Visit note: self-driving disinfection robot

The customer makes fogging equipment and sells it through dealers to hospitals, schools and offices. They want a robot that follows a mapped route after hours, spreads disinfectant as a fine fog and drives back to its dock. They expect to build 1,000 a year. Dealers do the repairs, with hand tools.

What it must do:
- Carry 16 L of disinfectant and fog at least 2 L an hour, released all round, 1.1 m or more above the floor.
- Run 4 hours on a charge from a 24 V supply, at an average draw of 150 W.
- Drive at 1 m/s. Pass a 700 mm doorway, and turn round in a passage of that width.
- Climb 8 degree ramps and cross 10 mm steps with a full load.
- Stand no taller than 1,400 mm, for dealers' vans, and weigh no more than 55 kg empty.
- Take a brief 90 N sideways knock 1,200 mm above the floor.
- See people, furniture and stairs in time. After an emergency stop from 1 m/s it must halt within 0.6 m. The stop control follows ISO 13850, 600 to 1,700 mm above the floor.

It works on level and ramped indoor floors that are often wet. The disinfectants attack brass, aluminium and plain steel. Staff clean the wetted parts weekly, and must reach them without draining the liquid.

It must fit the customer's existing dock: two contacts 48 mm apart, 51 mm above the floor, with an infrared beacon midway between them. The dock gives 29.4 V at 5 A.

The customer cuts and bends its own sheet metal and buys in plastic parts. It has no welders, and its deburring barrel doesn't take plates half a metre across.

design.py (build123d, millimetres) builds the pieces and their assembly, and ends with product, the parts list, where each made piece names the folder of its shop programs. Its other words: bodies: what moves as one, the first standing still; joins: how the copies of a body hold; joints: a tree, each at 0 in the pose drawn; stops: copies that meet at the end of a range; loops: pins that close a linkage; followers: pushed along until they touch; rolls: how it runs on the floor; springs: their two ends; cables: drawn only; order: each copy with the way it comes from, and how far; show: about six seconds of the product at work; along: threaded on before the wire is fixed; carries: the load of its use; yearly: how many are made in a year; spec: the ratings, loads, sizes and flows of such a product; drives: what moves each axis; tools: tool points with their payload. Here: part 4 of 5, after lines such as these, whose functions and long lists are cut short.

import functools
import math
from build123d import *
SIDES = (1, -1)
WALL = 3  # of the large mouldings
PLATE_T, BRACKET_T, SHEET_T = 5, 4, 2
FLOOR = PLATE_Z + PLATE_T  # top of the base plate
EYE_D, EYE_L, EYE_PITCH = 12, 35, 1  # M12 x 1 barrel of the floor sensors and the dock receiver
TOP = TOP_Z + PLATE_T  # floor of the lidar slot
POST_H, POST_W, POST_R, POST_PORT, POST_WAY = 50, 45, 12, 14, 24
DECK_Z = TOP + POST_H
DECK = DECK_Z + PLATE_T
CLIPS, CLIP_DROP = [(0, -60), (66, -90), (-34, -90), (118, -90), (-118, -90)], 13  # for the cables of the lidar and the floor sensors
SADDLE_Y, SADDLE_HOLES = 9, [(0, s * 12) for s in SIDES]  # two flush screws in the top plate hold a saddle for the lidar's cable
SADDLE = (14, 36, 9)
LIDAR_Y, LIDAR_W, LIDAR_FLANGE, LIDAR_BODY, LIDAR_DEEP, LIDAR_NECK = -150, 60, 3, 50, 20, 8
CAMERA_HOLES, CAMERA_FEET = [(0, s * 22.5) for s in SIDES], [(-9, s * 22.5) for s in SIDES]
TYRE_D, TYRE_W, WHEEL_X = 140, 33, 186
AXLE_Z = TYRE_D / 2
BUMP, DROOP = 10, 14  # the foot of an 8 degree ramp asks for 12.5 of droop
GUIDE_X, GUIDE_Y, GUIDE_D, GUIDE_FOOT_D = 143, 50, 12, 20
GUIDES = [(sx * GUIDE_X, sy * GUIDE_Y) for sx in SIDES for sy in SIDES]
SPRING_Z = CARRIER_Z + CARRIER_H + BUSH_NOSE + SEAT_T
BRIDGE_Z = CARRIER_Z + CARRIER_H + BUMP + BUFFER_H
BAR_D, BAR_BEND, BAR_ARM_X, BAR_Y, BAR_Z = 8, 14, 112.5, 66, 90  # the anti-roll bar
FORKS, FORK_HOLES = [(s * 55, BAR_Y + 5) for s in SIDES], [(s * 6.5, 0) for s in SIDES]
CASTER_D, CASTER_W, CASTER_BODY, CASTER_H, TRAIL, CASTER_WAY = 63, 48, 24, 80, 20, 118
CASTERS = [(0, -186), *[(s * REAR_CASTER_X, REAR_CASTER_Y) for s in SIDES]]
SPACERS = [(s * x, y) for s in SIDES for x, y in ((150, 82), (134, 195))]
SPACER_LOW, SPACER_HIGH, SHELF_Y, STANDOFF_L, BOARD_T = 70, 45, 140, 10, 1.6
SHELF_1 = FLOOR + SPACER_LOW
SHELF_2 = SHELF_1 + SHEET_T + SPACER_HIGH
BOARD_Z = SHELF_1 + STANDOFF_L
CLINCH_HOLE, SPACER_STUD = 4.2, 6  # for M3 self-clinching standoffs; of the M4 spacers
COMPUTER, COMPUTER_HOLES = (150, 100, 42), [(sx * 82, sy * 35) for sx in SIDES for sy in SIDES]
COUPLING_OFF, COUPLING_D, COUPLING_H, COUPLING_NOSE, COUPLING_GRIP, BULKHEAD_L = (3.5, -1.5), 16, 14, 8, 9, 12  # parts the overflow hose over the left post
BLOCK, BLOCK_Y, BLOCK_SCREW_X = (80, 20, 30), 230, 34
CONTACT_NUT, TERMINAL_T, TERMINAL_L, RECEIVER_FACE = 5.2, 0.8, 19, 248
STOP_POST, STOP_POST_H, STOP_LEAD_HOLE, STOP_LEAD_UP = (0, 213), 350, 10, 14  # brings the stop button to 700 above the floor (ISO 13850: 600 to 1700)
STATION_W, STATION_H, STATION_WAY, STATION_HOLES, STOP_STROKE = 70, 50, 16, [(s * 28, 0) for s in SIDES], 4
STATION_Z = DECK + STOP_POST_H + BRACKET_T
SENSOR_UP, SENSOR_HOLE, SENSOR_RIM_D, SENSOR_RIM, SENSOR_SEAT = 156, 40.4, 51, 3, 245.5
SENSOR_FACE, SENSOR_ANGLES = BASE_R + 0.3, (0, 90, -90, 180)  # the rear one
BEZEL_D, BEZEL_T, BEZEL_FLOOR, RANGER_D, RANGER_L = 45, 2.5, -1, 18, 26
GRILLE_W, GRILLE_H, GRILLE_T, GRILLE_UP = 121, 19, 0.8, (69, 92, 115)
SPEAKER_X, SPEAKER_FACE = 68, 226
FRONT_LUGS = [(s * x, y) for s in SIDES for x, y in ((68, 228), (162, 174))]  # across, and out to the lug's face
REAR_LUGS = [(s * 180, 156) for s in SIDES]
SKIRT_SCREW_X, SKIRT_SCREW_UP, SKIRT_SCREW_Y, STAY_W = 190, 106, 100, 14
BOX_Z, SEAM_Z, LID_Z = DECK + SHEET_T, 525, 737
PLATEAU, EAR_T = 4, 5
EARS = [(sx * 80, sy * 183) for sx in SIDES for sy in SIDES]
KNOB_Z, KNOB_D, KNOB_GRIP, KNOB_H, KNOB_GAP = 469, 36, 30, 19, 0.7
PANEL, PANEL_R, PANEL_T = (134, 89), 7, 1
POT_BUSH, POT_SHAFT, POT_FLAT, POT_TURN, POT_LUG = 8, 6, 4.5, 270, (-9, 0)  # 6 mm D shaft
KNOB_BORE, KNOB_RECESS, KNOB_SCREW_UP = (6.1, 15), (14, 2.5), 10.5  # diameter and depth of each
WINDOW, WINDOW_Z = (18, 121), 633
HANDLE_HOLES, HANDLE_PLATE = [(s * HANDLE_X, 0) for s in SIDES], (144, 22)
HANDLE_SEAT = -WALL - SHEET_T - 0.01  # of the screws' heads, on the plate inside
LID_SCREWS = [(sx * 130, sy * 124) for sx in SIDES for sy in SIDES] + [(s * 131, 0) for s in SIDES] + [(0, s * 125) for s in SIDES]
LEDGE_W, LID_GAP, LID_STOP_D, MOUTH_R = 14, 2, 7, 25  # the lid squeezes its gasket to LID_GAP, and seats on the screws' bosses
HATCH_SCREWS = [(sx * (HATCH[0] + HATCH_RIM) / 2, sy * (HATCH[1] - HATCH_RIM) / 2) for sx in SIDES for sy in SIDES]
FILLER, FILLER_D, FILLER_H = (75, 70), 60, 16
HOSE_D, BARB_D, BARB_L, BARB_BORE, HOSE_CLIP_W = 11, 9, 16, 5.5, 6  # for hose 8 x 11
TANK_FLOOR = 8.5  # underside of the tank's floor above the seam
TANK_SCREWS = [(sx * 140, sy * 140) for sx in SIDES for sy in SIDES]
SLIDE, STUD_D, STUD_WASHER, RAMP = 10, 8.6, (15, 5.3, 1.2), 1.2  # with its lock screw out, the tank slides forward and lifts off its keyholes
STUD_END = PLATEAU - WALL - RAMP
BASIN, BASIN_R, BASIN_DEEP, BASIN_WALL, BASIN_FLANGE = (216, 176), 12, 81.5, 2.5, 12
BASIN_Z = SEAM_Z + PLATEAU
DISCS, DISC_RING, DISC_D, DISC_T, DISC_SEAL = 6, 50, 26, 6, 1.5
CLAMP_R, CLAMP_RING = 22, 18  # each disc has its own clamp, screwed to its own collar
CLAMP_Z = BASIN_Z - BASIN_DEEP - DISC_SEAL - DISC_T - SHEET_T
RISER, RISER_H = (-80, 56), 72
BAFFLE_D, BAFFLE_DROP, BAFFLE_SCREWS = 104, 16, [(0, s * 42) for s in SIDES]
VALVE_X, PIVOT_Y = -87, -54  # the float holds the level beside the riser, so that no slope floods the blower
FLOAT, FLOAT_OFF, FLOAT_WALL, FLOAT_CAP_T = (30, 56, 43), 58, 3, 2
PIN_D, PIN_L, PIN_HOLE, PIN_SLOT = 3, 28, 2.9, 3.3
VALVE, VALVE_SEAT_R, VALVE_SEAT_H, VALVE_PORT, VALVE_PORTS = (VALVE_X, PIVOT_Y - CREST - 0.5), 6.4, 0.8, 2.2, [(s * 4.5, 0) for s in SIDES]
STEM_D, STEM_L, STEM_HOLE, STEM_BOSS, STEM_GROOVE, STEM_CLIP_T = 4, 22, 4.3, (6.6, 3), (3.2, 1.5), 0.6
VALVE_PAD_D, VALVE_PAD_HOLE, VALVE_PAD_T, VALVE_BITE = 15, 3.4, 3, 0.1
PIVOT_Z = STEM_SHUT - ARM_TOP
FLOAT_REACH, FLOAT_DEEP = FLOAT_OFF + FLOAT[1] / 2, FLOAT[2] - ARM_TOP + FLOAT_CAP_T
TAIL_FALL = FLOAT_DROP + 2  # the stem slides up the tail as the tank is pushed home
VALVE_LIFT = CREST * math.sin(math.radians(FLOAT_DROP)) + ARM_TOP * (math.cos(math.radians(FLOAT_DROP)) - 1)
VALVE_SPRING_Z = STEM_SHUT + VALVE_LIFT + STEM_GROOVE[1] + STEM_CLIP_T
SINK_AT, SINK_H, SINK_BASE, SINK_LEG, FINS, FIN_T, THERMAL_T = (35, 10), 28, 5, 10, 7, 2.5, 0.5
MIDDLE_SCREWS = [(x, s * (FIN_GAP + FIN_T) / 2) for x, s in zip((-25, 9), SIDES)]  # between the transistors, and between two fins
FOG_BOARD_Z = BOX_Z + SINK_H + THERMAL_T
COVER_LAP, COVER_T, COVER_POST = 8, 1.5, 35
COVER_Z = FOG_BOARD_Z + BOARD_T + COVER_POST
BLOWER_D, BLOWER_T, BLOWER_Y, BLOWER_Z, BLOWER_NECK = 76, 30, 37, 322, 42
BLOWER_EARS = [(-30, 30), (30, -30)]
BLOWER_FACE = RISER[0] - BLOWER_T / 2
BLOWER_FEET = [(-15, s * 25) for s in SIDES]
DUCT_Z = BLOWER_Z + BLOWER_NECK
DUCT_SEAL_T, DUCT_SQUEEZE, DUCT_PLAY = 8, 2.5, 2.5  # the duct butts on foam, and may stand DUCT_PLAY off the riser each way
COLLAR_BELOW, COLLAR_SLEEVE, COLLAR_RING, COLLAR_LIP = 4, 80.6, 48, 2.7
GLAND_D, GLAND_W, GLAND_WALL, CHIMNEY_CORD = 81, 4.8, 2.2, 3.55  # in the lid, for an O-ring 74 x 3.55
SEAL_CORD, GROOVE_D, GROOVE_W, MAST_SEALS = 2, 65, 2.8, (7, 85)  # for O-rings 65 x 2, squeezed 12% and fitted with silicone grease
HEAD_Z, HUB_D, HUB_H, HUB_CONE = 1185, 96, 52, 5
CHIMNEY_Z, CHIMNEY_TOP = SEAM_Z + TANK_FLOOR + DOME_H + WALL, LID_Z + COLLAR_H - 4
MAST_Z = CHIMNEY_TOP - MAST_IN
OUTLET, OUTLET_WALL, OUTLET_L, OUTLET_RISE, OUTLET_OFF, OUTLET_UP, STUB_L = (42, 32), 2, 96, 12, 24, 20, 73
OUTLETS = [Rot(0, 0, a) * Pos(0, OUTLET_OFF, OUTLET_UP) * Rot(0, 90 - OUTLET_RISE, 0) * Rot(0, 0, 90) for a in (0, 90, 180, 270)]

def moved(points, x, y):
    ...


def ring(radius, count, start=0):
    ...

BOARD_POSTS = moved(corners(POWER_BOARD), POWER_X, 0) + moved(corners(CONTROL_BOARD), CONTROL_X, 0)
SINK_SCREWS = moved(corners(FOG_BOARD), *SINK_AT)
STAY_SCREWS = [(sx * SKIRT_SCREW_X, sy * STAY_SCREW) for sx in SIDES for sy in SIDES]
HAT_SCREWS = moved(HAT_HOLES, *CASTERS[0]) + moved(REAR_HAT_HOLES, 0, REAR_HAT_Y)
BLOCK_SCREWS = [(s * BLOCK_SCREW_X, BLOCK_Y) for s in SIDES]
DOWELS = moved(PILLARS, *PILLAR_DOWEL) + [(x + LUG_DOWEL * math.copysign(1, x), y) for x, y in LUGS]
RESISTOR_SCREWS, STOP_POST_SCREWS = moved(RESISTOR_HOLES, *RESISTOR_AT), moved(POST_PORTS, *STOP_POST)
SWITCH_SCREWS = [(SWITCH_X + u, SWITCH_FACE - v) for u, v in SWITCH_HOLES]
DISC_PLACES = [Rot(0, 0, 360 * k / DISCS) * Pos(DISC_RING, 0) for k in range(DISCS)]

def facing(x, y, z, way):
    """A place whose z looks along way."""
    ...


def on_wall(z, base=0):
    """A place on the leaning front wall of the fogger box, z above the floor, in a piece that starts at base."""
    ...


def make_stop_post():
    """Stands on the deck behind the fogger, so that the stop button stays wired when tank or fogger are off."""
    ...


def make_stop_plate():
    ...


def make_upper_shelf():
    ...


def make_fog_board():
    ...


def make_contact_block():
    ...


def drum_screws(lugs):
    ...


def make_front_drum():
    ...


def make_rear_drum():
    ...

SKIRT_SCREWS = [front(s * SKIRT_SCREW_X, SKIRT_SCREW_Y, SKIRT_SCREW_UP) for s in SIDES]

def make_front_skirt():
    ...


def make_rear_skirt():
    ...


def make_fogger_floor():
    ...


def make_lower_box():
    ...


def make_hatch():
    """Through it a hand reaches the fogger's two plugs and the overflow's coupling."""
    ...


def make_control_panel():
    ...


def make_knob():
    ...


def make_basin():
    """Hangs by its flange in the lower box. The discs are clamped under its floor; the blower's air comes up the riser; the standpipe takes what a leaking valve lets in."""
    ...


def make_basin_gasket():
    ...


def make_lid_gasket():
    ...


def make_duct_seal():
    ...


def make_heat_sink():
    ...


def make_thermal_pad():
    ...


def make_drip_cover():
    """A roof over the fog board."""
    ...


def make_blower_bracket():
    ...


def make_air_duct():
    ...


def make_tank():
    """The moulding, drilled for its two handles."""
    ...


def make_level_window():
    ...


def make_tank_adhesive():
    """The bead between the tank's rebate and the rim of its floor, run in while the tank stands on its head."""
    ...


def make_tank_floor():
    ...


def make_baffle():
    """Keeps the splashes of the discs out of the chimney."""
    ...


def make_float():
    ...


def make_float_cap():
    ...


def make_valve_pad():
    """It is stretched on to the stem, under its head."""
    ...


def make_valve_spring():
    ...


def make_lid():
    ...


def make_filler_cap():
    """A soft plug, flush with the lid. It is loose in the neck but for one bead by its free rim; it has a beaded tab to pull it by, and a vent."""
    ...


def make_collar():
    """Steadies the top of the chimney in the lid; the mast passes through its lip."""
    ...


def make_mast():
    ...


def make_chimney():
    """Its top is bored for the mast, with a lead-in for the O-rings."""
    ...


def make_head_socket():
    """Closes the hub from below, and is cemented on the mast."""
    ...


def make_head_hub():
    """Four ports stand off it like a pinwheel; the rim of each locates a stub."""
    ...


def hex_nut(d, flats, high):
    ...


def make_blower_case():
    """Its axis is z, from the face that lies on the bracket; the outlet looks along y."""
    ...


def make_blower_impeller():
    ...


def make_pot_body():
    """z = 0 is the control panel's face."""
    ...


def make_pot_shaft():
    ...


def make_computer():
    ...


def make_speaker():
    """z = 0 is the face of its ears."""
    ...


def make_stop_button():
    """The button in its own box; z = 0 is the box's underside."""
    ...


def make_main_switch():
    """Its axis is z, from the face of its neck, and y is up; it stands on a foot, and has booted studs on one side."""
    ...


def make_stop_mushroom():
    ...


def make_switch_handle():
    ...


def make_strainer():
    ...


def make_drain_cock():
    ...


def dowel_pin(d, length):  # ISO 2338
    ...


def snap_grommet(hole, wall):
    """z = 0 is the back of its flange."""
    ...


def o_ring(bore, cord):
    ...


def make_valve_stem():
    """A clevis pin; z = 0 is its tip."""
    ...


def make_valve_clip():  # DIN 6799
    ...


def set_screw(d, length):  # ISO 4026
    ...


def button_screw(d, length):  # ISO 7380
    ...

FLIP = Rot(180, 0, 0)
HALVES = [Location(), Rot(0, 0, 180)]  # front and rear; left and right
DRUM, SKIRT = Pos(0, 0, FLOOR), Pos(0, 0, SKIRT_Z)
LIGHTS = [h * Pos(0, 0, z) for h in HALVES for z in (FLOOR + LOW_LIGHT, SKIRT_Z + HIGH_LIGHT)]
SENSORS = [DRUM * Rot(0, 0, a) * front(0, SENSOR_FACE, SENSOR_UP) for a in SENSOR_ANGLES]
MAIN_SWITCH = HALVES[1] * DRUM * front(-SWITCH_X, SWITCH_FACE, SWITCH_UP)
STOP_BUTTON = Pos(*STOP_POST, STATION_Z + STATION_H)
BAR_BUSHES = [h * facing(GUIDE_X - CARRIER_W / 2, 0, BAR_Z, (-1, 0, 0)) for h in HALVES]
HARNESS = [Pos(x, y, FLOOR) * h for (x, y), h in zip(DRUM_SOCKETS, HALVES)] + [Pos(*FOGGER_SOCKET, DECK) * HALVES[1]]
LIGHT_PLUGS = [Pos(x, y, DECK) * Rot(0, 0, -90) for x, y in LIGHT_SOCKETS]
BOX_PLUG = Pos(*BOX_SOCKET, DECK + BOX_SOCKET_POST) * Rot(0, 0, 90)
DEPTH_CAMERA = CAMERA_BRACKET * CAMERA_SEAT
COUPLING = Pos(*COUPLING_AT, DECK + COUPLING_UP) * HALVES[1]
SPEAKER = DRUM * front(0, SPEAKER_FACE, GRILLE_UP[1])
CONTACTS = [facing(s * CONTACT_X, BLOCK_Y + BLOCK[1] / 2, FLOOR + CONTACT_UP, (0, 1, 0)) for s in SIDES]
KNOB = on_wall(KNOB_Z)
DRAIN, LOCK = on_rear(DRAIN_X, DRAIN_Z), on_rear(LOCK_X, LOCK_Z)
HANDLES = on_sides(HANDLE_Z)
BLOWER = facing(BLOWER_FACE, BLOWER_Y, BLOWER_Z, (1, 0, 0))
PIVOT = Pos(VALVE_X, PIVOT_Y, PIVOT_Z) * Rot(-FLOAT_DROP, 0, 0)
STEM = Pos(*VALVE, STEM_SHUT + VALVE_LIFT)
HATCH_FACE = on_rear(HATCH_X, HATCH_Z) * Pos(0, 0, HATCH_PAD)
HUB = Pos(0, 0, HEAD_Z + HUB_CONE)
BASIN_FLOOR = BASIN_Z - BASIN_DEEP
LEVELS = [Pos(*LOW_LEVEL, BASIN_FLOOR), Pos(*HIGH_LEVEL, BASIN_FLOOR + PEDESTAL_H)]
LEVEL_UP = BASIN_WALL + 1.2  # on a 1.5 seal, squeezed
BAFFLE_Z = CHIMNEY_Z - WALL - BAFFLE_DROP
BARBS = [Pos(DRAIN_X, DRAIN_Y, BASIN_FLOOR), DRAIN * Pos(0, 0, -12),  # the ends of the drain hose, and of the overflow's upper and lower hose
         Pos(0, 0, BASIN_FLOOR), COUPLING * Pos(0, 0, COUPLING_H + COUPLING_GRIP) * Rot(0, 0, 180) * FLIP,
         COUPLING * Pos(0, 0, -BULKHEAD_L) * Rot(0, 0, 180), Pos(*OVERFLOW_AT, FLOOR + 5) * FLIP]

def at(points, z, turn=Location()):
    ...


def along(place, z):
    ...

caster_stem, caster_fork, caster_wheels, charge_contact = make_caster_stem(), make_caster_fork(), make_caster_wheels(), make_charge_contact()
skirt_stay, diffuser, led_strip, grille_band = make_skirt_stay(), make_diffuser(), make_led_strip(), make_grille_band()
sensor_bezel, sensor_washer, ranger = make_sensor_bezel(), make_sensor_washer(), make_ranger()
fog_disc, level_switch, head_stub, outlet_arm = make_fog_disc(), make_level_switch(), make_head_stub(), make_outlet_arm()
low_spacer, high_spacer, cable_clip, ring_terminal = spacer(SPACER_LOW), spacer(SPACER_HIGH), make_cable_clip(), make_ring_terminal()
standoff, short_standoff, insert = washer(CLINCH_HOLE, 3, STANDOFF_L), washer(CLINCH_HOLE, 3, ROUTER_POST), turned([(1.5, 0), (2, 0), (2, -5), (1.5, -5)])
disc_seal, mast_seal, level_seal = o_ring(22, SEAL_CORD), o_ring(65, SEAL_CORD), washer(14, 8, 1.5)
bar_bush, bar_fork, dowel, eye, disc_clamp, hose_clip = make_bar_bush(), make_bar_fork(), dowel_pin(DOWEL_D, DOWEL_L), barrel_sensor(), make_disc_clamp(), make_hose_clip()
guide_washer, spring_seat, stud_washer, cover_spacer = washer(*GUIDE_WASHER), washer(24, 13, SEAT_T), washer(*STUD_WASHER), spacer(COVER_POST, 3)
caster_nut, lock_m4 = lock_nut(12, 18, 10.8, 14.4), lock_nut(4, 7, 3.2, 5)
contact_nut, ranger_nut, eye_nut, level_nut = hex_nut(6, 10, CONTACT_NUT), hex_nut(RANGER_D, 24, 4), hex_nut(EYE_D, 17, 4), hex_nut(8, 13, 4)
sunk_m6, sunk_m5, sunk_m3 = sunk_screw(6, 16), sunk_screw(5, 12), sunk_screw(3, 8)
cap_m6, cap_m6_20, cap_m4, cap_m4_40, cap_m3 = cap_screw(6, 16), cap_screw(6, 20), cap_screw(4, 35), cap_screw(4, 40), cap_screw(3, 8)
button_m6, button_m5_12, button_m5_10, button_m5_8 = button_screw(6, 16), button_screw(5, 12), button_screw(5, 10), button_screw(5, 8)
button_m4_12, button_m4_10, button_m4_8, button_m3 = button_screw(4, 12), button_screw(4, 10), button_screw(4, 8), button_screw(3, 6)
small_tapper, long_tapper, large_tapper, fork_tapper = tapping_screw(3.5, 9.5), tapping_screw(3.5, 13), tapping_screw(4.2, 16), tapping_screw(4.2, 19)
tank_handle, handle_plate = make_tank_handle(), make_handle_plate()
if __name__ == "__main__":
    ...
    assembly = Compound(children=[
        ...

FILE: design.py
        *[p * cap_m3 for p in at(moved(BOARD_POSTS, 0, SHELF_Y), BOARD_Z + BOARD_T)],  # Board screw
        *[p * high_spacer for p in at(SPACERS, SHELF_1 + SHEET_T)],  # High spacer
        Pos(0, SHELF_Y, SHELF_2) * make_upper_shelf(),  # Upper shelf-1
        *[p * button_m4_8 for p in at(SPACERS, SHELF_2 + SHEET_T)],  # Shelf screw
        Pos(0, SHELF_Y, SHELF_2 + SHEET_T) * make_computer(),  # Computer-1
        *[p * button_m4_10 for p in at(moved(COMPUTER_HOLES, 0, SHELF_Y), SHELF_2 + 2 * SHEET_T)],  # Computer screw
        *[p * lock_m4 for p in at(moved(COMPUTER_HOLES, 0, SHELF_Y), SHELF_2, FLIP)],  # Computer nut
        MAIN_SWITCH * make_main_switch(),  # Main switch-1
        MAIN_SWITCH * make_switch_handle(),  # Switch handle-1
        *[p * button_m4_10 for p in at(SWITCH_SCREWS, SHELF_2 + 2 * SHEET_T)],  # Switch screw
        *[p * lock_m4 for p in at(SWITCH_SCREWS, SHELF_2, FLIP)],  # Switch nut
        Pos(0, BLOCK_Y, FLOOR) * make_contact_block(),  # Contact block-1
        *[p * cap_m4 for p in at(BLOCK_SCREWS, FLOOR + BLOCK[2])],  # Block screw
        *[p * charge_contact for p in CONTACTS],  # Charge contact
        *[along(p, -BLOCK[1] - z) * FLIP * contact_nut for z in (0, CONTACT_NUT + TERMINAL_T) for p in CONTACTS],  # Contact nut
        *[along(p, -BLOCK[1] - CONTACT_NUT) * FLIP * ring_terminal for p in CONTACTS],  # Ring terminal

        DRUM * make_front_drum(),  # Front drum-1
        HALVES[1] * DRUM * make_rear_drum(),  # Rear drum-1
        *[along(h * DRUM * p, WALL) * button_m4_12 for h, lugs in zip(HALVES, (FRONT_LUGS, REAR_LUGS)) for p in drum_screws(lugs)],  # Drum screw
        *[along(DRUM, up) * grille_band for up in GRILLE_UP],  # Grille band
        SPEAKER * make_speaker(),  # Speaker-1
        *[SPEAKER * Pos(s * SPEAKER_X, 0, -SHEET_T) * FLIP * small_tapper for s in SIDES],  # Speaker screw
        *[p * sensor_bezel for p in SENSORS],  # Sensor bezel
        *[along(p, BEZEL_FLOOR) * ranger for p in SENSORS],  # Ranger
        *[along(p, SENSOR_SEAT - SENSOR_FACE) * FLIP * sensor_washer for p in SENSORS],  # Sensor washer
        *[along(p, SENSOR_SEAT - SENSOR_FACE - SHEET_T) * FLIP * ranger_nut for p in SENSORS],  # Ranger nut
        Pos(*STOP_POST, DECK) * make_stop_post(),  # Stop post-1
        facing(STOP_POST[0] - POST_W / 2, STOP_POST[1], DECK + STOP_LEAD_UP, (-1, 0, 0)) * snap_grommet(STOP_LEAD_HOLE, WALL),  # Lead grommet-1
        *[p * button_m5_12 for p in at(STOP_POST_SCREWS, DECK_Z, FLIP)],  # Stop post screw
        Pos(*STOP_POST, DECK + STOP_POST_H) * make_stop_plate(),  # Stop plate-1
        *[p * sunk_m5 for p in at(STOP_POST_SCREWS, STATION_Z)],  # Stop plate screw
        Pos(*STOP_POST, STATION_Z) * make_stop_button(),  # Stop button-1
        STOP_BUTTON * make_stop_mushroom(),  # Stop mushroom-1
        *[p * button_m4_12 for p in at(moved(STATION_HOLES, *STOP_POST), STATION_Z - BRACKET_T, FLIP)],  # Stop button screw
        *[p * led_strip for p in LIGHTS],  # LED strip
        *[p * diffuser for p in LIGHTS],  # Diffuser
        *[Pos(s * SKIRT_SCREW_X, 0, DECK) * Rot(0, 0, 90) * skirt_stay for s in SIDES],  # Skirt stay
        *[p * button_m5_10 for p in at(STAY_SCREWS, DECK + BRACKET_T)],  # Stay screw
        SKIRT * make_front_skirt(),  # Front skirt-1
        HALVES[1] * SKIRT * make_rear_skirt(),  # Rear skirt-1
        *[along(h * SKIRT * p, WALL) * button_m4_8 for h in HALVES for p in SKIRT_SCREWS],  # Skirt screw

        Pos(0, 0, DECK) * make_fogger_floor(),  # Fogger floor-1
        Pos(*SINK_AT, BOX_Z) * make_heat_sink(),  # Heat sink-1
        Pos(*SINK_AT, BOX_Z + SINK_H) * make_thermal_pad(),  # Thermal pad-1
        Pos(*SINK_AT, FOG_BOARD_Z) * make_fog_board(),  # Fog board-1
        *[p * cover_spacer for p in at(SINK_SCREWS, FOG_BOARD_Z + BOARD_T)],  # Cover spacer
        Pos(*SINK_AT, COVER_Z) * make_drip_cover(),  # Drip cover-1
        *[p * cap_m3 for p in at(SINK_SCREWS, DECK, FLIP) + at(moved(MIDDLE_SCREWS, *SINK_AT), FOG_BOARD_Z + BOARD_T) + at(SINK_SCREWS, COVER_Z + COVER_T)],  # Sink screw
        Pos(BLOWER_FACE, BLOWER_Y, BOX_Z) * make_blower_bracket(),  # Blower bracket-1
        *[p * button_m4_10 for p in at(moved(BLOWER_FEET, BLOWER_FACE, BLOWER_Y), DECK, FLIP)],  # Bracket screw
        *[p * lock_m4 for p in at(moved(BLOWER_FEET, BLOWER_FACE, BLOWER_Y), BOX_Z + SHEET_T)],  # Bracket nut
        BLOWER * make_blower_case(),  # Blower case-1
        BLOWER * make_blower_impeller(),  # Blower impeller-1
        *[BLOWER * p * cap_m4_40 for p in at(BLOWER_EARS, BLOWER_T)],  # Blower screw
        *[BLOWER * p * lock_m4 for p in at(BLOWER_EARS, -SHEET_T, FLIP)],  # Blower nut
        Pos(*RISER, DUCT_Z) * Rot(0, 0, 90) * make_air_duct(),  # Air duct-1
        Pos(0, 0, BOX_Z) * make_lower_box(),  # Lower box-1
        *[p * button_m5_12 for p in at(EARS, BOX_Z + EAR_T)],  # Fogger screw
        *[HATCH_FACE * p * insert for p in at(HATCH_SCREWS, 0)],  # Hatch insert
        HATCH_FACE * make_hatch(),  # Hatch-1
        *[HATCH_FACE * p * button_m3 for p in at(HATCH_SCREWS, SHEET_T)],  # Hatch screw
        along(KNOB, -PANEL_T) * make_control_panel(),  # Control panel-1
        KNOB * make_pot_body(),  # Potentiometer-1
        KNOB * make_pot_shaft(),  # Potentiometer shaft-1
        KNOB * hex_nut(POT_BUSH, 11, 2),  # Potentiometer nut-1
        along(KNOB, KNOB_GAP) * make_knob(),  # Knob-1
        KNOB * facing(POT_SHAFT / 2 - POT_FLAT - 12, 0, KNOB_GAP + KNOB_SCREW_UP, (-1, 0, 0)) * set_screw(4, 12),  # Knob screw-1
        DRAIN * make_drain_cock(),  # Drain cock-1
        *[p * FLIP * hex_nut(12, 17, 5) for p in (along(DRAIN, -WALL), along(COUPLING, -SHEET_T))],  # Drain nut
        Pos(0, 0, BASIN_Z) * make_basin(),  # Basin-1
        Pos(0, 0, BASIN_Z + BASIN_WALL) * make_basin_gasket(),  # Basin gasket-1
        Pos(*RISER, BASIN_FLOOR - DUCT_SEAL_T) * make_duct_seal(),  # Duct seal-1
        *[along(p, BASIN_FLOOR - DISC_SEAL / 2) * disc_seal for p in DISC_PLACES],  # Disc seal
        *[along(p, BASIN_FLOOR - DISC_SEAL) * fog_disc for p in DISC_PLACES],  # Fog disc
        *[along(p, CLAMP_Z) * disc_clamp for p in DISC_PLACES],  # Disc clamp
        *[disc * p * small_tapper for disc in DISC_PLACES for p in at(ring(CLAMP_RING, 3), CLAMP_Z, FLIP)],  # Clamp screw
        *[along(p, BASIN_WALL) * level_seal for p in LEVELS],  # Level seal
        *[along(p, LEVEL_UP) * level_switch for p in LEVELS],  # Level switch
        *[p * FLIP * level_nut for p in LEVELS],  # Level nut
        *[along(p, -HOSE_CLIP_W - 3) * hose_clip for p in BARBS],  # Hose clip

        Pos(0, 0, SEAM_Z) * make_tank(),  # Tank-1
        *[p * tank_handle for p in HANDLES],  # Tank handle
        *[along(p, HANDLE_SEAT) * handle_plate for p in HANDLES],  # Handle plate
        *[p * q * button_m5_12 for p in HANDLES for q in at(HANDLE_HOLES, HANDLE_SEAT, FLIP)],  # Handle screw

        on_wall(WINDOW_Z) * make_level_window(),  # Level window-1
        Pos(0, 0, SEAM_Z) * make_tank_floor(),  # Tank floor-1
        Pos(0, 0, SEAM_Z) * make_tank_adhesive(),  # Tank adhesive-1
        *[p * stud_washer for p in at(TANK_SCREWS, SEAM_Z + STUD_END, FLIP)],  # Stud washer
        *[p * large_tapper for p in at(TANK_SCREWS, SEAM_Z + STUD_END - STUD_WASHER[2], FLIP)],  # Tank screw
        along(LOCK, -WALL - 0.3) * insert,  # Lock insert-1
        LOCK * button_screw(3, 12),  # Lock screw-1
        Pos(*VALVE, SEAM_Z + TANK_FLOOR + WALL) * make_strainer(),  # Strainer-1
        Pos(0, 0, BAFFLE_Z) * make_baffle(),  # Baffle-1
        *[p * small_tapper for p in at(BAFFLE_SCREWS, BAFFLE_Z - 2, FLIP)],  # Baffle screw
        PIVOT * make_float(),  # Float-1
        PIVOT * Pos(0, FLOAT_OFF, -FLOAT_DEEP) * make_float_cap(),  # Float cap-1
        facing(VALVE_X - PIN_L / 2, PIVOT_Y, PIVOT_Z, (1, 0, 0)) * dowel_pin(PIN_D, PIN_L),  # Float pin-1
        STEM * make_valve_stem(),  # Valve stem-1
        along(STEM, STEM_L - VALVE_PAD_T) * make_valve_pad(),  # Valve pad-1
        along(STEM, STEM_GROOVE[1]) * Rot(0, 0, 90) * make_valve_clip(),  # Valve clip-1
        Pos(*VALVE, VALVE_SPRING_Z) * make_valve_spring(),  # Valve spring-1
        Pos(0, 0, CHIMNEY_Z) * make_chimney(),  # Chimney-1
        *[p * insert for p in at(LID_SCREWS, LID_Z - WALL)],  # Lid insert
        Pos(0, 0, LID_Z - WALL - LID_GAP) * make_lid_gasket(),  # Lid gasket-1
        Pos(0, 0, LID_Z) * make_lid(),  # Lid-1
        Pos(0, 0, LID_Z - COLLAR_BELOW - GLAND_W / 2) * o_ring(74, CHIMNEY_CORD),  # Chimney seal-1
        *[p * sunk_m3 for p in at(LID_SCREWS, LID_Z)],  # Lid screw
        Pos(*FILLER, LID_Z) * make_filler_cap(),  # Filler cap-1
        Pos(0, 0, LID_Z) * make_collar(),  # Collar-1
        *[p * long_tapper for p in at(ring(COLLAR_RING, 3, 90), LID_Z - WALL, FLIP)],  # Collar screw
        Pos(0, 0, MAST_Z) * make_mast(),  # Mast-1
        *[Pos(0, 0, MAST_Z + up) * mast_seal for up in MAST_SEALS],  # Mast seal
        Pos(0, 0, HEAD_Z) * make_head_socket(),  # Head socket-1
        HUB * make_head_hub(),  # Head hub-1
        *[HUB * p * head_stub for p in OUTLETS],  # Head stub
        *[along(HUB * p, STUB_L) * outlet_arm for p in OUTLETS],  # Outlet arm
    ])


# ---------------------------------------------------------------- product

def copies(name, first, last=None):
    return [f"{name}-{k}" for k in range(first, (last or first) + 1)]


def made(material, finish, **more):
    return {"material": material, "finish": finish, **more}


def thread(male, d, pitch, z0, z1):
    return {"male": male, "d": d, "pitch": pitch, "from": [0, 0, z0], "to": [0, 0, z1]}


def unit(name, grams, finish, material=None, *threads):
    return {"bought": name, "grams": grams, "finish": finish, **({"material": material} if material else {}), **({"threads": list(threads)} if threads else {})}


def xyz(place, x=0, y=0, z=0):
    return [round(v, 3) for v in (place * Pos(x, y, z)).position]


def axis(place):
    return [round(v, 5) for v in Plane(place).z_dir]


def put(names, way=None, travel=60, **more):
    return {"put": [names] if isinstance(names, str) else names, **({"from": list(way), "travel": travel} if way else {}), **more}


def group(name, steps, way, travel):
    return [{"group": name, "steps": steps}, put("@" + name, way, travel)]


ABOVE, BELOW, AHEAD, BEHIND, LEFT, RIGHT = (0, 0, 1), (0, 0, -1), (0, -1, 0), (0, 1, 0), (1, 0, 0), (-1, 0, 0)
STEEL, BLACK, WHITE = "mild steel S235", "black paint", "#e4e8f0 plastic"
BAR, SHEET_ALUMINIUM, SECTION = "aluminium 6061-T6", "aluminium 5052-H32", "aluminium 6063-T6"
SERVO = "hub servo motor 5.5 inch, 24 V, 5 N m at 4 A rated, 15 N m at 12 A peak, with drive, encoder, CANopen, 5 V logic input and short-circuit braking"
CASTER = "twin-wheel stem caster 63 mm, M12, 60 kg"
LIDAR = "360 degree lidar, 25 m, 5 V 2 W, with its scan motor"
BLOWER_UNIT = "radial blower fan 76 x 30 with brushless motor, 24 V 9 W, 35 m3/h, 300 Pa"
POT = "potentiometer 10 kilohm, linear, 0.5 W, 6 mm D shaft"
SWITCH = "foot-mounted rotary battery switch with M6 studs and detents, 48 V 100 A"
ESTOP = "latching emergency stop button in its box, IP65, two normally closed contacts, 24 V 3 A"
HARNESS_PAIR = "keyed and latched connector pair, 8 ways, 9 A"
LIGHT_PAIR = "keyed and latched connector pair, 2 ways, 9 A"
BOX_PAIR = "keyed and latched connector pair, 20 ways, 3 A, 250 V"
COUPLING_PAIR = "latched quick coupling pair for 8 mm hose, with O-ring and M12 bulkhead"

MADE = {
    "Base plate": made(STEEL, BLACK), "Top plate": made(STEEL, BLACK), "Deck": made(STEEL, BLACK),
    "Pillar": made(BAR, "aluminium"), "Front pillar": made(BAR, "aluminium"),
    "Rear post": made(SECTION, BLACK), "Front post": made(BAR, BLACK),
    "Shell lug": made(BAR, "aluminium"), "Caster bracket": made("structural steel S355", BLACK), "Skirt stay": made(STEEL, "zinc steel"),
    "Guide": made("steel C45", "chrome"), "Stop washer": made("rubber NBR", "black rubber"), "Carrier": made(BAR, "aluminium"),
    "Axle cap": made(STEEL, "zinc steel"), "Spring": made("spring steel", "blackened steel"), "Bridge": made(STEEL, "zinc steel"),
    "Battery tray": made("steel DC01", BLACK), "Battery guard": made("steel DC01", BLACK), "Battery pad": made("foam", "dark grey foam"),
    "Anti-roll bar": made("structural steel S355", "zinc steel"), "Bar fork": made("acetal (POM)", "black plastic"),
    "Stop post": made(SECTION, "#e4e8f0 paint"), "Stop plate": made(STEEL, "#e4e8f0 paint"), "Lidar ring": made("rubber NBR", "black rubber"),
    "Lower shelf": made("galvanised steel DX51D", "zinc steel"), "Upper shelf": made("galvanised steel DX51D", "zinc steel"),
    "Power board": made("FR4", "green plastic"), "Controller board": made("FR4", "green plastic"), "Fog board": made("FR4", "green plastic"),
    "Contact block": made("acetal (POM)", "black plastic"), "Charge contact": made("brass C360", "nickel"),
    "Front drum": made("ABS", WHITE), "Rear drum": made("ABS", WHITE), "Front skirt": made("ABS", WHITE), "Rear skirt": made("ABS", WHITE),
    "Diffuser": made("acrylic", "#a8ecff plastic"),
    "Grille band": made(SHEET_ALUMINIUM, "#a9adb3 paint"),
    "Sensor bezel": made("ABS", "black plastic"), "Sensor washer": made(SHEET_ALUMINIUM, "aluminium"),
    "Fogger floor": made(SHEET_ALUMINIUM, "aluminium"), "Heat sink": made(SECTION, "aluminium"), "Thermal pad": made("silicone", "grey rubber"),
    "Hatch": made(SHEET_ALUMINIUM, "aluminium"), "Blower bracket": made("galvanised steel DX51D", "zinc steel"), "Air duct": made("ABS", WHITE),
    "Lower box": made("ABS", WHITE), "Control panel": made("PC", "black plastic"), "Knob": made(BAR, "aluminium"),
    "Basin": made("PP", "light grey plastic"), "Basin gasket": made("foam", "dark grey foam"), "Disc clamp": made("stainless steel 304", "stainless steel"),
    "Duct seal": made("foam", "dark grey foam"), "Lid gasket": made("foam", "dark grey foam"), "Drip cover": made("PC", "clear"),
    "Level window": made("ABS", "#14161a plastic"),  # a smoked clear grade, through which the level shows
    "Handle plate": made("stainless steel 304", "stainless steel"),
    "Tank": made("ABS", WHITE), "Tank floor": made("ABS", WHITE), "Baffle": made("PP", "light grey plastic"),
    "Float": made("PP", "blue plastic"), "Float cap": made("PP", "blue plastic"), "Valve pad": made("silicone", "red rubber"),
    "Chimney": made("PVC", WHITE), "Lid": made("ABS", "black plastic"), "Filler cap": made("TPE", "black rubber"), "Collar": made("ABS", WHITE),
    "Mast": made("PVC", WHITE), "Head socket": made("ABS", WHITE), "Head hub": made("ABS", WHITE), "Head stub": made("ABS", WHITE), "Outlet arm": made("ABS", WHITE),
    "Camera bracket": made("galvanised steel DX51D", "zinc steel"), "Coupling bracket": made("galvanised steel DX51D", "zinc steel"),
    "Drain pipe": made("stainless steel 316", "stainless steel"), "Valve spring": made("stainless steel 316", "stainless steel"),
    "Rear caster bracket": made("structural steel S355", BLACK),
}

# Screws in tapped metal go in with medium threadlocker.
STANDARD = {
    "ISO10642 M6x16": ["Pillar screw"], "ISO10642 M5x12": ["Lug screw", "Stop plate screw", "Saddle screw"], "ISO10642 M3x8": ["Lid screw"], "ISO4026 M4x12": ["Knob screw"],
    "ISO4762 M6x20": ["Cap screw"], "ISO4762 M6x16": ["Front post screw", "Bridge screw"], "ISO4762 M4x40": ["Blower screw"], "ISO4762 M4x35": ["Block screw"],
    "ISO4762 M3x8": ["Lidar screw", "Board screw", "Sink screw"],
    "ISO7380 M6x16": ["Guide screw"], "ISO7380 M5x12": ["Post screw", "Fogger screw", "Stop post screw", "Handle screw"], "ISO7380 M5x10": ["Caster screw", "Stay screw"], "ISO7380 M5x8": ["Guard screw", "Tray screw"],
    "ISO7380 M4x12": ["Drum screw", "Stop button screw"], "ISO7380 M4x10": ["Computer screw", "Bracket screw", "Switch screw"], "ISO7380 M4x8": ["Shelf screw", "Skirt screw", "Resistor screw", "Deck screw"],
    "ISO7380 M3x12": ["Lock screw"], "ISO7380 M3x6": ["Router screw", "Hatch screw", "Socket screw", "Camera screw"],
    "TAPPING 3.5x9.5": ["Speaker screw", "Clamp screw", "Baffle screw"], "TAPPING 3.5x13": ["Collar screw"], "TAPPING 4.2x16": ["Tank screw"], "TAPPING 4.2x19": ["Fork screw"],
    "ISO7040 M12": ["Caster nut"], "ISO10511 M4": ["Computer nut", "Bracket nut", "Blower nut", "Switch nut"], "ISO4032 M6": ["Contact nut"], "ISO4035 M8": ["Level nut"],
    "STANDOFF M3x10": ["Standoff"], "STANDOFF M3x5": ["Router standoff", "Socket standoff"], "INSERT M3x5": ["Lid insert", "Hatch insert", "Lock insert"], "DIN6799 3.2": ["Valve clip"],
    "ISO2338 3x10": ["Dowel"], "ISO2338 3x28": ["Float pin"], "ISO7089 M12": ["Spring seat"], "ORING 22x2": ["Disc seal"], "ORING 65x2": ["Mast seal"], "ORING 74x3.55": ["Chimney seal"],
}

UNITS = {
    "Hub axle": unit(SERVO, 110, "steel", "steel C45"), "Hub stator": unit(SERVO, 630, "blackened steel", "electrical steel M400-50A"),
    "Hub winding": unit(SERVO, 330, "copper", "copper"), "Hub drive": unit(SERVO, 8, "green plastic", "FR4"),
    "Hub bearing inner ring": unit(SERVO, 10, "steel", "bearing steel 100Cr6"), "Hub bearing outer ring": unit(SERVO, 20, "steel", "bearing steel 100Cr6"),
    "Hub encoder ring": unit(SERVO, 6, "dark grey plastic"), "Hub magnets": unit(SERVO, 370, "nickel"),
    "Hub rotor": unit(SERVO, 200, BLACK, "aluminium A380"), "Hub cover": unit(SERVO, 110, BLACK, "aluminium A380"),
    "Hub seal": unit(SERVO, 3, "black rubber", "rubber NBR"), "Tyre": unit(SERVO, 190, "black rubber", "rubber NR"),
    "Caster stem": unit(CASTER, 55, "zinc steel", STEEL, thread(True, 12, 1.75, 0, 20)), "Caster fork": unit(CASTER, 90, "black plastic", "PA6-GF30"),
    "Caster wheels": unit(CASTER, 90, "black plastic", "PA6"),
    "Lidar base": unit(LIDAR, 75, "black plastic"), "Lidar head": unit(LIDAR, 45, "black plastic"),
    "Depth camera": unit("stereo depth camera with infrared projector, 0.15 to 3 m, 30 frames a second, USB, 5 V 2 W", 60, "black plastic", None,
                         *[{"male": False, "d": 3, "pitch": 0.5, "from": [x, y, 0], "to": [x, y, 6]} for x, y in CAMERA_HOLES]),
    "Blower case": unit(BLOWER_UNIT, 70, "black plastic", "PBT-GF30"), "Blower impeller": unit(BLOWER_UNIT, 25, "black plastic", "PBT-GF30"),
    "Potentiometer": unit(POT, 12, "zinc steel", None, thread(True, POT_BUSH, 0.75, -WALL, 4.5)), "Potentiometer shaft": unit(POT, 3, "aluminium"),
    "Potentiometer nut": unit("panel nut M8 x 0.75", 1, "zinc steel", STEEL, thread(False, POT_BUSH, 0.75, 0, 2)),
    "Battery": unit("lithium battery pack 24 V 28 Ah, with protection board (BMS) and thermistor", 5800, "#2a5caa plastic"),
    "Router": unit("Wi-Fi and 4G router, 12 V 4 W", 180, "dark grey paint"),
    "Computer": unit("fanless navigation computer, 12 V 15 W", 900, "aluminium"),
    "Speaker": unit("boxed speaker 8 ohm 5 W", 90, "black plastic"),
    "Ranger": unit("ultrasonic range sensor M18, 5 V, RS485", 20, "black plastic", None, thread(True, RANGER_D, 1, 0, -RANGER_L)),
    "Ranger nut": unit("sensor nut M18 x 1", 3, "black plastic", "PA6", thread(False, RANGER_D, 1, 0, 4)),
    "Main switch": unit(SWITCH, 170, "black plastic"), "Switch handle": unit(SWITCH, 7, "#c0281e plastic"),
    "Stop button": unit(ESTOP, 150, "yellow plastic", None, *[{"male": False, "d": 4, "pitch": 0.7, "from": [x, y, 0], "to": [x, y, 10]} for x, y in STATION_HOLES]),
    "Stop mushroom": unit(ESTOP, 12, "#c0281e plastic"),
    "Safety edge": unit("self-adhesive rubber safety edge with ribbon switch and end resistor, 5 V 10 mA", 60, "black rubber", "rubber EPDM"),
    "Floor sensor": unit("infrared floor sensor M12, 5 V 20 mA", 14, "black plastic", None, thread(True, EYE_D, EYE_PITCH, 0, -EYE_L)),
    "Dock receiver": unit("two-channel infrared dock beacon receiver M12, 5 V 5 mA", 14, "black plastic", None, thread(True, EYE_D, EYE_PITCH, 0, -EYE_L)),
    "Sensor nut": unit("sensor nut M12 x 1", 4, "nickel", "brass C360", thread(False, EYE_D, EYE_PITCH, 0, 4)),
    "Brake resistor": unit("aluminium-housed resistor 2.2 ohm 100 W", 120, "aluminium", SECTION),
    "Harness socket": unit(HARNESS_PAIR, 10, "black plastic", "PA6"), "Harness plug": unit(HARNESS_PAIR, 6, "white plastic", "PA6"),
    "Light socket": unit(LIGHT_PAIR, 4, "black plastic", "PA6"), "Light plug": unit(LIGHT_PAIR, 2, "white plastic", "PA6"),
    "Box socket": unit(BOX_PAIR, 16, "black plastic", "PA6"), "Box plug": unit(BOX_PAIR, 10, "white plastic", "PA6"),
    "LED strip": unit("self-adhesive blue LED strip 5 mm, 12 V 2 W", 10, "#7fd8ff plastic"),
    "Fog disc": unit("ultrasonic atomizer disc 20 mm, 1.7 MHz, 24 V 18 W, glass faced, in its holder", 6, "stainless steel"),
    "Level switch": unit("reed float level switch M8, PP, 24 V 0.5 A", 9, "white plastic", "PP", thread(True, 8, 1.25, 0, -14)),
    "Level seal": unit("flat sealing washer 8 x 14 x 1.5", 1, "black rubber", "rubber FKM"),
    "Drain cock": unit("bulkhead quick coupling M12 with shut-off valve, for 8 mm hose", 6, "white plastic", "PP", thread(True, 12, 1.5, 0, -12)),
    "Valve stem": unit("clevis pin 4 x 22, grooved for an E-clip", 2.4, "stainless steel", "stainless steel 316"),
    "Coupling socket": unit(COUPLING_PAIR, 4, "white plastic", "PP", thread(True, 12, 1.5, 0, -BULKHEAD_L)), "Coupling plug": unit(COUPLING_PAIR, 3, "white plastic", "PP"),
    "Tank adhesive": unit("gap-filling two-part methacrylate adhesive resin for ABS", 12, "white plastic", "resin"),
    "Drum seal": unit("self-adhesive closed-cell EPDM foam strip 5 x 6", 6, "black foam", "foam"),
    "Drain nut": unit("bulkhead nut M12 x 1.5", 1, "white plastic", "PP", thread(False, 12, 1.5, 0, 5)),
    "Overflow outlet": unit("hose barb M12 x 1 for 8 mm hose, with duckbill valve", 3, "white plastic", "PP", thread(True, EYE_D, EYE_PITCH, 0, -PLATE_T - 1)),
    "Hose clip": unit("ear clamp for 11 mm hose", 1, "stainless steel", "stainless steel 316"),
    "Strainer": unit("push-in thimble strainer for a 23 mm seat, mesh 0.2 in a rubber frame", 3, "black rubber", "rubber EPDM"),
    "Tank handle": unit("bridge handle, 120 mm between its two stainless M5 inserts", 60, "black plastic", "PA6-GF30",
                        *[{"male": False, "d": 5, "pitch": 0.8, "from": [x, y, 0], "to": [x, y, 10]} for x, y in HANDLE_HOLES]),
    "Bush": unit("sealed linear ball bushing LM12UU, with circlip", 38, "steel", "bearing steel 100Cr6"),
    "Bar bush": unit("flanged polymer plain bush 8 x 10 x 12", 1, "dark grey plastic", "acetal (POM)"),
    "Guide washer": unit("heavy washer M6, DIN 7349", 4.6, "zinc steel", STEEL), "Stud washer": unit("large washer M5, ISO 7093", 1.5, "stainless steel", "stainless steel 316"),
    "Grommet": unit("snap-in cable grommet for a 24 mm hole", 1, "black rubber", "TPE"), "Lead grommet": unit("snap-in cable grommet for a 10 mm hole", 0.5, "black rubber", "TPE"),
    "Cable clip": unit("self-adhesive cable clip, 5 mm", 1, "white plastic", "PA6"),
    "Cable saddle": unit("cable saddle, 5 mm, with two M5 inserts", 9, "black plastic", "PA6",
                         *[{"male": False, "d": 5, "pitch": 0.8, "from": [x, y, 0], "to": [x, y, -SADDLE[2]]} for x, y in SADDLE_HOLES]),
    "Ring terminal": unit("crimp ring terminal M6, 1.5 mm2", 2, "nickel", "copper"),
    "Buffer": unit("rubber buffer 20 x 40 with M6 stud", 20, "black rubber", "rubber NR", thread(True, 6, 1, 0, 8)),
    "Low spacer": unit("hexagon spacer M4 x 70, male and female", 30, "zinc steel", STEEL, thread(True, 4, 0.7, 0, -SPACER_STUD), thread(False, 4, 0.7, SPACER_LOW, SPACER_LOW - 10)),
    "High spacer": unit("hexagon spacer M4 x 45, male and female", 19, "zinc steel", STEEL, thread(True, 4, 0.7, 0, -SPACER_STUD), thread(False, 4, 0.7, SPACER_HIGH, SPACER_HIGH - 10)),
    "Cover spacer": unit("hexagon spacer M3 x 35, male and female", 7, "zinc steel", STEEL, thread(True, 3, 0.5, 0, -SPACER_STUD), thread(False, 3, 0.5, COVER_POST, COVER_POST - 10)),
}

PIECES = {name: {"folder": name.lower().replace(" ", "_").replace("-", "_"), **words} for name, words in MADE.items()}
PIECES |= {name: {"bought": standard} for standard, names in STANDARD.items() for name in names} | UNITS
for name in ("Drum screw", "Skirt screw", "Pillar screw", "Lidar screw", "Saddle screw"):
    PIECES[name]["finish"] = "blackened steel"
for name in ("Baffle screw", "Collar screw", "Float pin", "Valve clip", "Lid screw", "Lock screw", "Handle screw"):  # in the wet
    PIECES[name] |= {"material": "stainless steel 316", "finish": "stainless steel"}
for name in ("Disc seal", "Mast seal", "Chimney seal"):
    PIECES[name]["material"] = "rubber FKM"

BODIES, JOINTS, STOPS, SPRINGS, DRIVES, WHEEL_UNITS, BRIDGE_STEPS = {"chassis": []}, [], [], [], [], [], []
for k, (side, s) in enumerate(zip(("left", "right"), SIDES), 1):
    pair = (2 * k - 1, 2 * k)
    fixed = [f"Hub {n}-{k}" for n in ("axle", "stator", "winding", "drive")] + copies("Hub bearing inner ring", *pair)
    turning = [f"Hub {n}-{k}" for n in ("rotor", "magnets", "cover", "seal", "encoder ring")] + copies("Hub bearing outer ring", *pair) + [f"Tyre-{k}"]
    bushes = copies("Bush", 4 * k - 3, 4 * k)
    BODIES[f"{side} carrier"] = [f"Carrier-{k}", f"Axle cap-{k}", *copies("Cap screw", *pair), *bushes, f"Bar bush-{k}", *copies("Spring seat", *pair), *fixed]
    BODIES[f"{side} wheel"] = turning
    JOINTS += [{"name": f"{side} suspension", "type": "slide", "on": "chassis", "moves": f"{side} carrier", "at": [s * GUIDE_X, 0, AXLE_Z], "axis": [0, 0, 1], "range": [-DROOP, BUMP]},
               {"name": f"{side} wheel", "type": "hinge", "on": f"{side} carrier", "moves": f"{side} wheel", "at": [s * WHEEL_X, 0, AXLE_Z], "axis": [1, 0, 0]}]
    STOPS += [{"joint": f"{side} suspension", "at": -DROOP, "between": [bushes[0], f"Stop washer-{pair[0]}"]},
              {"joint": f"{side} suspension", "at": BUMP, "between": [f"Carrier-{k}", f"Buffer-{k}"]}]
    SPRINGS += [{"copy": f"Spring-{n}", "from": [f"{side} carrier", [*GUIDES[n - 1], SPRING_Z]], "to": ["chassis", [*GUIDES[n - 1], BRIDGE_Z]]} for n in pair]
    DRIVES.append({"joint": f"{side} wheel", "by": [f"Hub stator-{k}", f"Hub magnets-{k}"], "rated": 5, "peak": 15, "speed": 820, "brake": False})
    WHEEL_UNITS.append([put(f"Carrier-{k}"), put(bushes[::2], BELOW, 30), put(bushes[1::2], ABOVE, 30), put(f"Bar bush-{k}", axis(BAR_BUSHES[k - 1]), 20),
                        put(fixed + turning, BELOW, 150), put(f"Axle cap-{k}", BELOW, 80), put(copies("Cap screw", *pair), BELOW, 80)])
    BRIDGE_STEPS += group(f"{side} bridge", [put(f"Bridge-{k}"), put(f"Buffer-{k}", BELOW, 20)], ABOVE, 50)

BODIES["anti-roll bar"] = ["Anti-roll bar-1"]
JOINTS.append({"name": "anti-roll bar", "type": "hinge", "on": "left carrier", "moves": "anti-roll bar", "at": xyz(BAR_BUSHES[0], z=-5), "axis": [1, 0, 0],
               "range": [round(math.degrees(math.asin(drop / BAR_Y)), 2) for drop in (-BUMP, DROOP)]})
LOOPS = [{"between": ["anti-roll bar", "right carrier"], "at": xyz(BAR_BUSHES[1], z=-5), "axis": [1, 0, 0]},
         {"between": ["chassis", "anti-roll bar"], "type": "slot", "at": [FORKS[0][0], BAR_Y, BAR_Z], "axis": [1, 0, 0], "along": [0, 1, 0]}]

CASTER_STEPS = []
for k, (name, (x, y)) in enumerate(zip(("front", "left rear", "right rear"), CASTERS), 1):
    BODIES[f"{name} fork"], BODIES[f"{name} caster wheels"] = [f"Caster fork-{k}"], [f"Caster wheels-{k}"]
    JOINTS += [{"name": f"{name} swivel", "type": "hinge", "on": "chassis", "moves": f"{name} fork", "at": [x, y, CASTER_H - 10], "axis": [0, 0, 1]},
               {"name": f"{name} caster", "type": "hinge", "on": f"{name} fork", "moves": f"{name} caster wheels", "at": [x, y + TRAIL, CASTER_D / 2], "axis": [1, 0, 0]}]
    CASTER_STEPS.append(put([f"Caster {n}-{k}" for n in ("stem", "fork", "wheels")], BELOW, 80))

BODIES |= {"lidar head": ["Lidar head-1"], "impeller": ["Blower impeller-1"], "knob": ["Knob-1", "Knob screw-1", "Potentiometer shaft-1"], "float": ["Float-1", "Float cap-1", "Float pin-1"],
           "valve stem": ["Valve stem-1", "Valve pad-1", "Valve clip-1"], "switch handle": ["Switch handle-1"], "stop mushroom": ["Stop mushroom-1"]}
JOINTS += [
    {"name": "lidar scan", "type": "hinge", "on": "chassis", "moves": "lidar head", "at": [0, LIDAR_Y, TOP], "axis": [0, 0, 1]},
    {"name": "blower", "type": "hinge", "on": "chassis", "moves": "impeller", "at": xyz(BLOWER, z=10), "axis": axis(BLOWER)},
    {"name": "fog knob", "type": "hinge", "on": "chassis", "moves": "knob", "at": xyz(KNOB), "axis": axis(KNOB), "range": [-45, POT_TURN - 45],  # full fog at -45
     "holds_by": ["Potentiometer shaft-1", "Potentiometer-1"]},
    {"name": "float", "type": "hinge", "on": "chassis", "moves": "float", "at": xyz(PIVOT), "axis": [1, 0, 0], "range": [0, round(TAIL_FALL, 1)], "holds_by": "load"},
    {"name": "tank valve", "type": "slide", "on": "chassis", "moves": "valve stem", "at": [*VALVE, SEAM_Z + TANK_FLOOR], "axis": [0, 0, 1], "range": [-round(VALVE_LIFT, 2), 0]},
    {"name": "main switch", "type": "hinge", "on": "chassis", "moves": "switch handle", "at": xyz(MAIN_SWITCH), "axis": axis(MAIN_SWITCH), "range": [0, 90],
     "holds_by": ["Switch handle-1", "Main switch-1"]},
    {"name": "stop button", "type": "slide", "on": "chassis", "moves": "stop mushroom", "at": xyz(STOP_BUTTON), "axis": axis(STOP_BUTTON), "range": [-STOP_STROKE, 0],
     "holds_by": ["Stop mushroom-1", "Stop button-1"]},
]
STOPS += [{"joint": "tank valve", "at": -round(VALVE_LIFT, 2), "between": ["Valve pad-1", "Tank floor-1"]}, {"joint": "float", "at": 0, "between": ["Float cap-1", "Basin-1"]}]
FOLLOWERS = [{"joint": "tank valve", "between": ["Valve stem-1", "Float-1"], "toward": -1}]
SPRINGS.append({"copy": "Valve spring-1", "from": ["valve stem", [*VALVE, round(VALVE_SPRING_Z, 3)]], "to": ["chassis", [*VALVE, SEAM_Z + TANK_FLOOR - STEM_BOSS[1]]]})
DRIVES += [{"joint": "lidar scan", "by": ["Lidar base-1", "Lidar head-1"], "rated": 0.01, "peak": 0.02, "speed": 3600, "brake": False},
           {"joint": "blower", "by": ["Blower case-1", "Blower impeller-1"], "rated": 0.011, "peak": 0.02, "speed": 27000, "brake": False}]

LIGHT_SHELLS = ["Front drum-1", "Front skirt-1", "Rear drum-1", "Rear skirt-1"]
JOINS = [
    *[[f"Bush-{n}", f"Carrier-{(n + 3) // 4}", "glue"] for n in range(1, 9)],  # retaining compound: a press would pinch the balls
    *[[f"Bar bush-{k}", f"Carrier-{k}", "press"] for k in (1, 2)],
    *[[name, "Base plate-1", "press"] for name in copies("Dowel", 1, len(DOWELS))],
    *[[name, plate, "snap"] for name, plate in zip(copies("Grommet", 1, 4), ["Top plate-1"] * 2 + ["Deck-1"] * 2)], ["Lead grommet-1", "Stop post-1", "snap"],
    *[[name, "Lower shelf-1", "press"] for name in copies("Standoff", 1, 8)],  # clinched: the sheet flows into their groove
    *[[name, "Battery guard-1", "press"] for name in copies("Router standoff", 1, 2)],  # clinched likewise
    *[[name, "Fogger floor-1", "press"] for name in copies("Socket standoff", 1, 2)],  # clinched likewise
    *[[name, "Tank-1", "press"] for name in copies("Lid insert", 1, len(LID_SCREWS))],  # knurled, and melted in
    *[[name, "Lower box-1", "press"] for name in copies("Hatch insert", 1, 4)], ["Lock insert-1", "Tank floor-1", "press"],  # melted in likewise
    *[[f"{name}-{k}", shell, "glue"] for name in ("LED strip", "Diffuser") for k, shell in enumerate(LIGHT_SHELLS, 1)],
    *[[name, "Front drum-1", "glue"] for name in copies("Grille band", 1, 3)],
    *[[name, "Top plate-1", "glue"] for name in copies("Cable clip", 1, len(CLIPS)) + ["Drum seal-1"]],  # self-adhesive
    *[["Drain pipe-1", plate, "glue"] for plate in ("Top plate-1", "Base plate-1")],  # with an epoxy that also seals it
    ["Battery pad-1", "Battery guard-1", "glue"], ["Control panel-1", "Lower box-1", "glue"], ["Basin gasket-1", "Tank floor-1", "glue"],  # self-adhesive
    ["Safety edge-1", "Base plate-1", "glue"], ["Lidar ring-1", "Top plate-1", "glue"], ["Lid gasket-1", "Tank-1", "glue"],  # self-adhesive
    ["Valve clip-1", "Valve stem-1", "snap"], ["Valve pad-1", "Valve stem-1", "press"], ["Float pin-1", "Float-1", "press"], ["Strainer-1", "Tank floor-1", "press"], ["Duct seal-1", "Basin-1", "press"],
    *[[f"{name} plug-{k}", f"{name} socket-{k}", "snap"] for name, places in (("Harness", HARNESS), ("Light", LIGHT_PLUGS), ("Box", [BOX_PLUG]), ("Coupling", [COUPLING])) for k in range(1, len(places) + 1)],
    *[[f"Hose clip-{k}", barb, "crimp"] for k, barb in enumerate(("Basin-1", "Drain cock-1", "Basin-1", "Coupling plug-1", "Coupling socket-1", "Overflow outlet-1"), 1)],
    ["Filler cap-1", "Lid-1", "press"],  # a soft plug that is pulled out by hand for each filling
    ["Level window-1", "Tank-1", "weld"], ["Float cap-1", "Float-1", "weld"],  # hot-plate welds
    ["Tank floor-1", "Tank-1", "glue"], *[["Tank adhesive-1", other, "glue"] for other in ("Tank-1", "Tank floor-1")],  # a lap of 8, with a bond line of 0.65 to 1.5
    *[[name, other, "press"] for name in copies("Mast seal", 1, 2) for other in ("Mast-1", "Chimney-1")],  # the mast stands on its shoulder, and is pulled out by hand against these
    ["Air duct-1", "Blower case-1", "glue"],  # with silicone, which also seals it
    ["Chimney-1", "Tank floor-1", "glue"], ["Head socket-1", "Mast-1", "glue"], ["Head hub-1", "Head socket-1", "glue"],  # solvent cement
    *[[f"Head stub-{k}", other, "glue"] for k in range(1, 5) for other in ("Head hub-1", f"Outlet arm-{k}")],
]


def lit(k):
    return [put(f"LED strip-{k}", AHEAD if k < 3 else BEHIND, 260), put(f"Diffuser-{k}", AHEAD if k < 3 else BEHIND, 260)]


def back(way):
    return [-v for v in way]


def sensor(k):
    way = axis(SENSORS[k - 1])
    return [put(f"Sensor bezel-{k}", way, 20), put(f"Ranger-{k}", way, 40), put(f"Sensor washer-{k}", back(way), 30), put(f"Ranger nut-{k}", back(way), 30)]


# The harness is laid and plugged while the boards lie open. Each shell has one plug, which goes in just before it is pushed home.
# The lower box is wired and piped on the bench; its one plug and its hose's coupling go in through the hatch. The overflow's lower hose is threaded up by its free end.
ORDER = [
    put("Base plate-1"), put(copies("Dowel", 1, len(DOWELS)), ABOVE, 20), put("Safety edge-1", AHEAD, 270),
    put(copies("Floor sensor", 1, 6) + ["Overflow outlet-1", "Brake resistor-1"] + copies("Harness socket", 1, 2), ABOVE, 40),
    put(copies("Sensor nut", 1, 6) + copies("Resistor screw", 1, 2) + copies("Socket screw", 1, 4) + ["Hose clip-6"], ABOVE, 40),
    put(["Caster bracket-1", "Rear caster bracket-1"], ABOVE), put(copies("Caster screw", 1, len(HAT_SCREWS)), ABOVE), *CASTER_STEPS, put(copies("Caster nut", 1, 3), ABOVE, 30),
    put(copies("Guide", 1, 4) + copies("Shell lug", 1, 6), ABOVE), put(copies("Guide washer", 1, 4), BELOW), put(copies("Guide screw", 1, 4) + copies("Lug screw", 1, 6), BELOW),
    put(copies("Stop washer", 1, 4), ABOVE, 140),
    *group("axle", [*WHEEL_UNITS[0], put("Anti-roll bar-1", RIGHT, 30), *group("right wheel unit", WHEEL_UNITS[1], RIGHT, 30)], ABOVE, 180),
    put(copies("Bar fork", 1, 2), BEHIND, 15), put(copies("Fork screw", 1, 4), BELOW, 30),
    put(copies("Spring seat", 1, 4), ABOVE), put(copies("Spring", 1, 4), ABOVE), *BRIDGE_STEPS, put(copies("Bridge screw", 1, 4), ABOVE, 30),
    *group("guard", [put("Battery guard-1"), put(copies("Router standoff", 1, 2), BELOW, 15), put("Battery pad-1", BELOW, 120), put("Router-1", ABOVE, 20),
                     put(copies("Router screw", 1, 2), ABOVE, 30)], ABOVE, 160),
    put(copies("Guard screw", 1, 4), ABOVE, 160),
    *group("battery", [put("Battery tray-1"), put("Battery-1", ABOVE, 30)], BELOW, 160), put(copies("Tray screw", 1, 4), BELOW, 30),
    *group("contacts", [put("Contact block-1"), put(copies("Charge contact", 1, 2) + ["Dock receiver-1"], BEHIND, 40), put(copies("Contact nut", 1, 2) + ["Sensor nut-7"], AHEAD, 20),
                        put(copies("Ring terminal", 1, 2), AHEAD, 20), put(copies("Contact nut", 3, 4), AHEAD, 20)], ABOVE, 80),
    put(copies("Block screw", 1, 2), ABOVE), put(copies("Low spacer", 1, 4), ABOVE),
    *group("board shelf", [put("Lower shelf-1"), put(copies("Standoff", 1, 8), BELOW, 15), put(["Power board-1", "Controller board-1"], ABOVE, 20), put(copies("Board screw", 1, 8), ABOVE, 20)], ABOVE, 90),
    put(copies("High spacer", 1, 4), ABOVE),
    *group("computer shelf", [put("Upper shelf-1"), put("Computer-1", ABOVE), put(["Main switch-1", "Switch handle-1"], ABOVE), put(copies("Computer screw", 1, 4) + copies("Switch screw", 1, 2), ABOVE),
                              put(copies("Computer nut", 1, 4) + copies("Switch nut", 1, 2), BELOW, 20)], ABOVE, 60),
    put(copies("Shelf screw", 1, 4), ABOVE, 30),
    put(copies("Pillar", 1, 4) + copies("Front pillar", 1, 2), ABOVE, 180), put(copies("Pillar screw", 1, 6), BELOW),
    *group("top", [put("Top plate-1"), put(["Lidar ring-1", "Drum seal-1"], ABOVE, 10), put(["Lidar base-1", "Lidar head-1"], BELOW, 60),
                   put(copies("Lidar screw", 1, 4) + copies("Cable clip", 1, len(CLIPS)) + ["Cable saddle-1"], BELOW, 30),
                   put(copies("Rear post", 1, 2) + ["Front post-1"] + copies("Saddle screw", 1, 2), ABOVE),
                   put(copies("Post screw", 1, 4) + ["Front post screw-1"] + copies("Grommet", 1, 2), BELOW, 30)], ABOVE, 40),
    put(copies("Pillar screw", 7, 12), ABOVE), put("Drain pipe-1", ABOVE, 200),
    *group("deck", [put("Deck-1"), put(["Stop post-1", "Harness socket-3", *copies("Light socket", 1, 2)], ABOVE, 20), put(copies("Stop post screw", 1, 2), BELOW, 20),
                    put("Lead grommet-1", RIGHT, 15), put(copies("Socket screw", 5, 10), ABOVE, 40)], ABOVE, 20),
    put(copies("Post screw", 5, 8) + ["Front post screw-2"] + copies("Grommet", 3, 4), ABOVE, 30),
    *group("camera", [put("Camera bracket-1"), put("Depth camera-1", axis(DEPTH_CAMERA), 10), put(copies("Camera screw", 1, 2), back(axis(DEPTH_CAMERA)), 10)], ABOVE, 30),
    *group("coupling", [put("Coupling bracket-1"), put("Coupling socket-1", ABOVE, 40), put("Drain nut-2", BELOW, 30), put("Hose clip-5", BELOW, 20)], ABOVE, 30),
    put(copies("Deck screw", 1, 4), ABOVE, 50),
    put("Stop plate-1", ABOVE, 20), put(copies("Stop plate screw", 1, 2), ABOVE, 20), put(["Stop button-1", "Stop mushroom-1"], ABOVE, 20), put(copies("Stop button screw", 1, 2), BELOW, 20),
    put(copies("Skirt stay", 1, 2), ABOVE, 20), put(copies("Stay screw", 1, 4), ABOVE, 120),
    put("Harness plug-1", ABOVE, 15),
    *group("front drum", [put("Front drum-1"), *lit(1), put(copies("Grille band", 1, 3), AHEAD, 20), put("Speaker-1", BEHIND, 240), put(copies("Speaker screw", 1, 2), BEHIND, 240),
                          *sensor(1), *sensor(2), *sensor(3)], AHEAD, 300),
    put(copies("Drum screw", 1, 8), AHEAD, 160),
    put("Harness plug-2", ABOVE, 15), *group("rear drum", [put("Rear drum-1"), *lit(3), *sensor(4)], BEHIND, 270), put(copies("Drum screw", 9, 14), BEHIND, 160),

    *group("fog driver", [put("Fogger floor-1"), put(copies("Socket standoff", 1, 2), BELOW, 15), put("Box socket-1", ABOVE, 20), put(copies("Socket screw", 11, 12), ABOVE, 40),
                          put(["Blower bracket-1"], ABOVE, 20), put(copies("Bracket screw", 1, 2), BELOW, 20), put(copies("Bracket nut", 1, 2), ABOVE, 20),
                          put(["Blower case-1", "Blower impeller-1"], LEFT, 20), put(copies("Blower screw", 1, 2), LEFT, 50), put(copies("Blower nut", 1, 2), RIGHT, 20), put("Air duct-1", ABOVE, 20),
                          put("Heat sink-1", ABOVE, 20), put(copies("Sink screw", 1, 4), BELOW, 20), put("Thermal pad-1", ABOVE, 20), put("Fog board-1", ABOVE, 20),
                          put(copies("Sink screw", 5, 6) + copies("Cover spacer", 1, 4), ABOVE, 20), put("Drip cover-1", ABOVE, 20), put(copies("Sink screw", 7, 10), ABOVE, 20)], ABOVE, 440),
    put("Harness plug-3", ABOVE, 15),
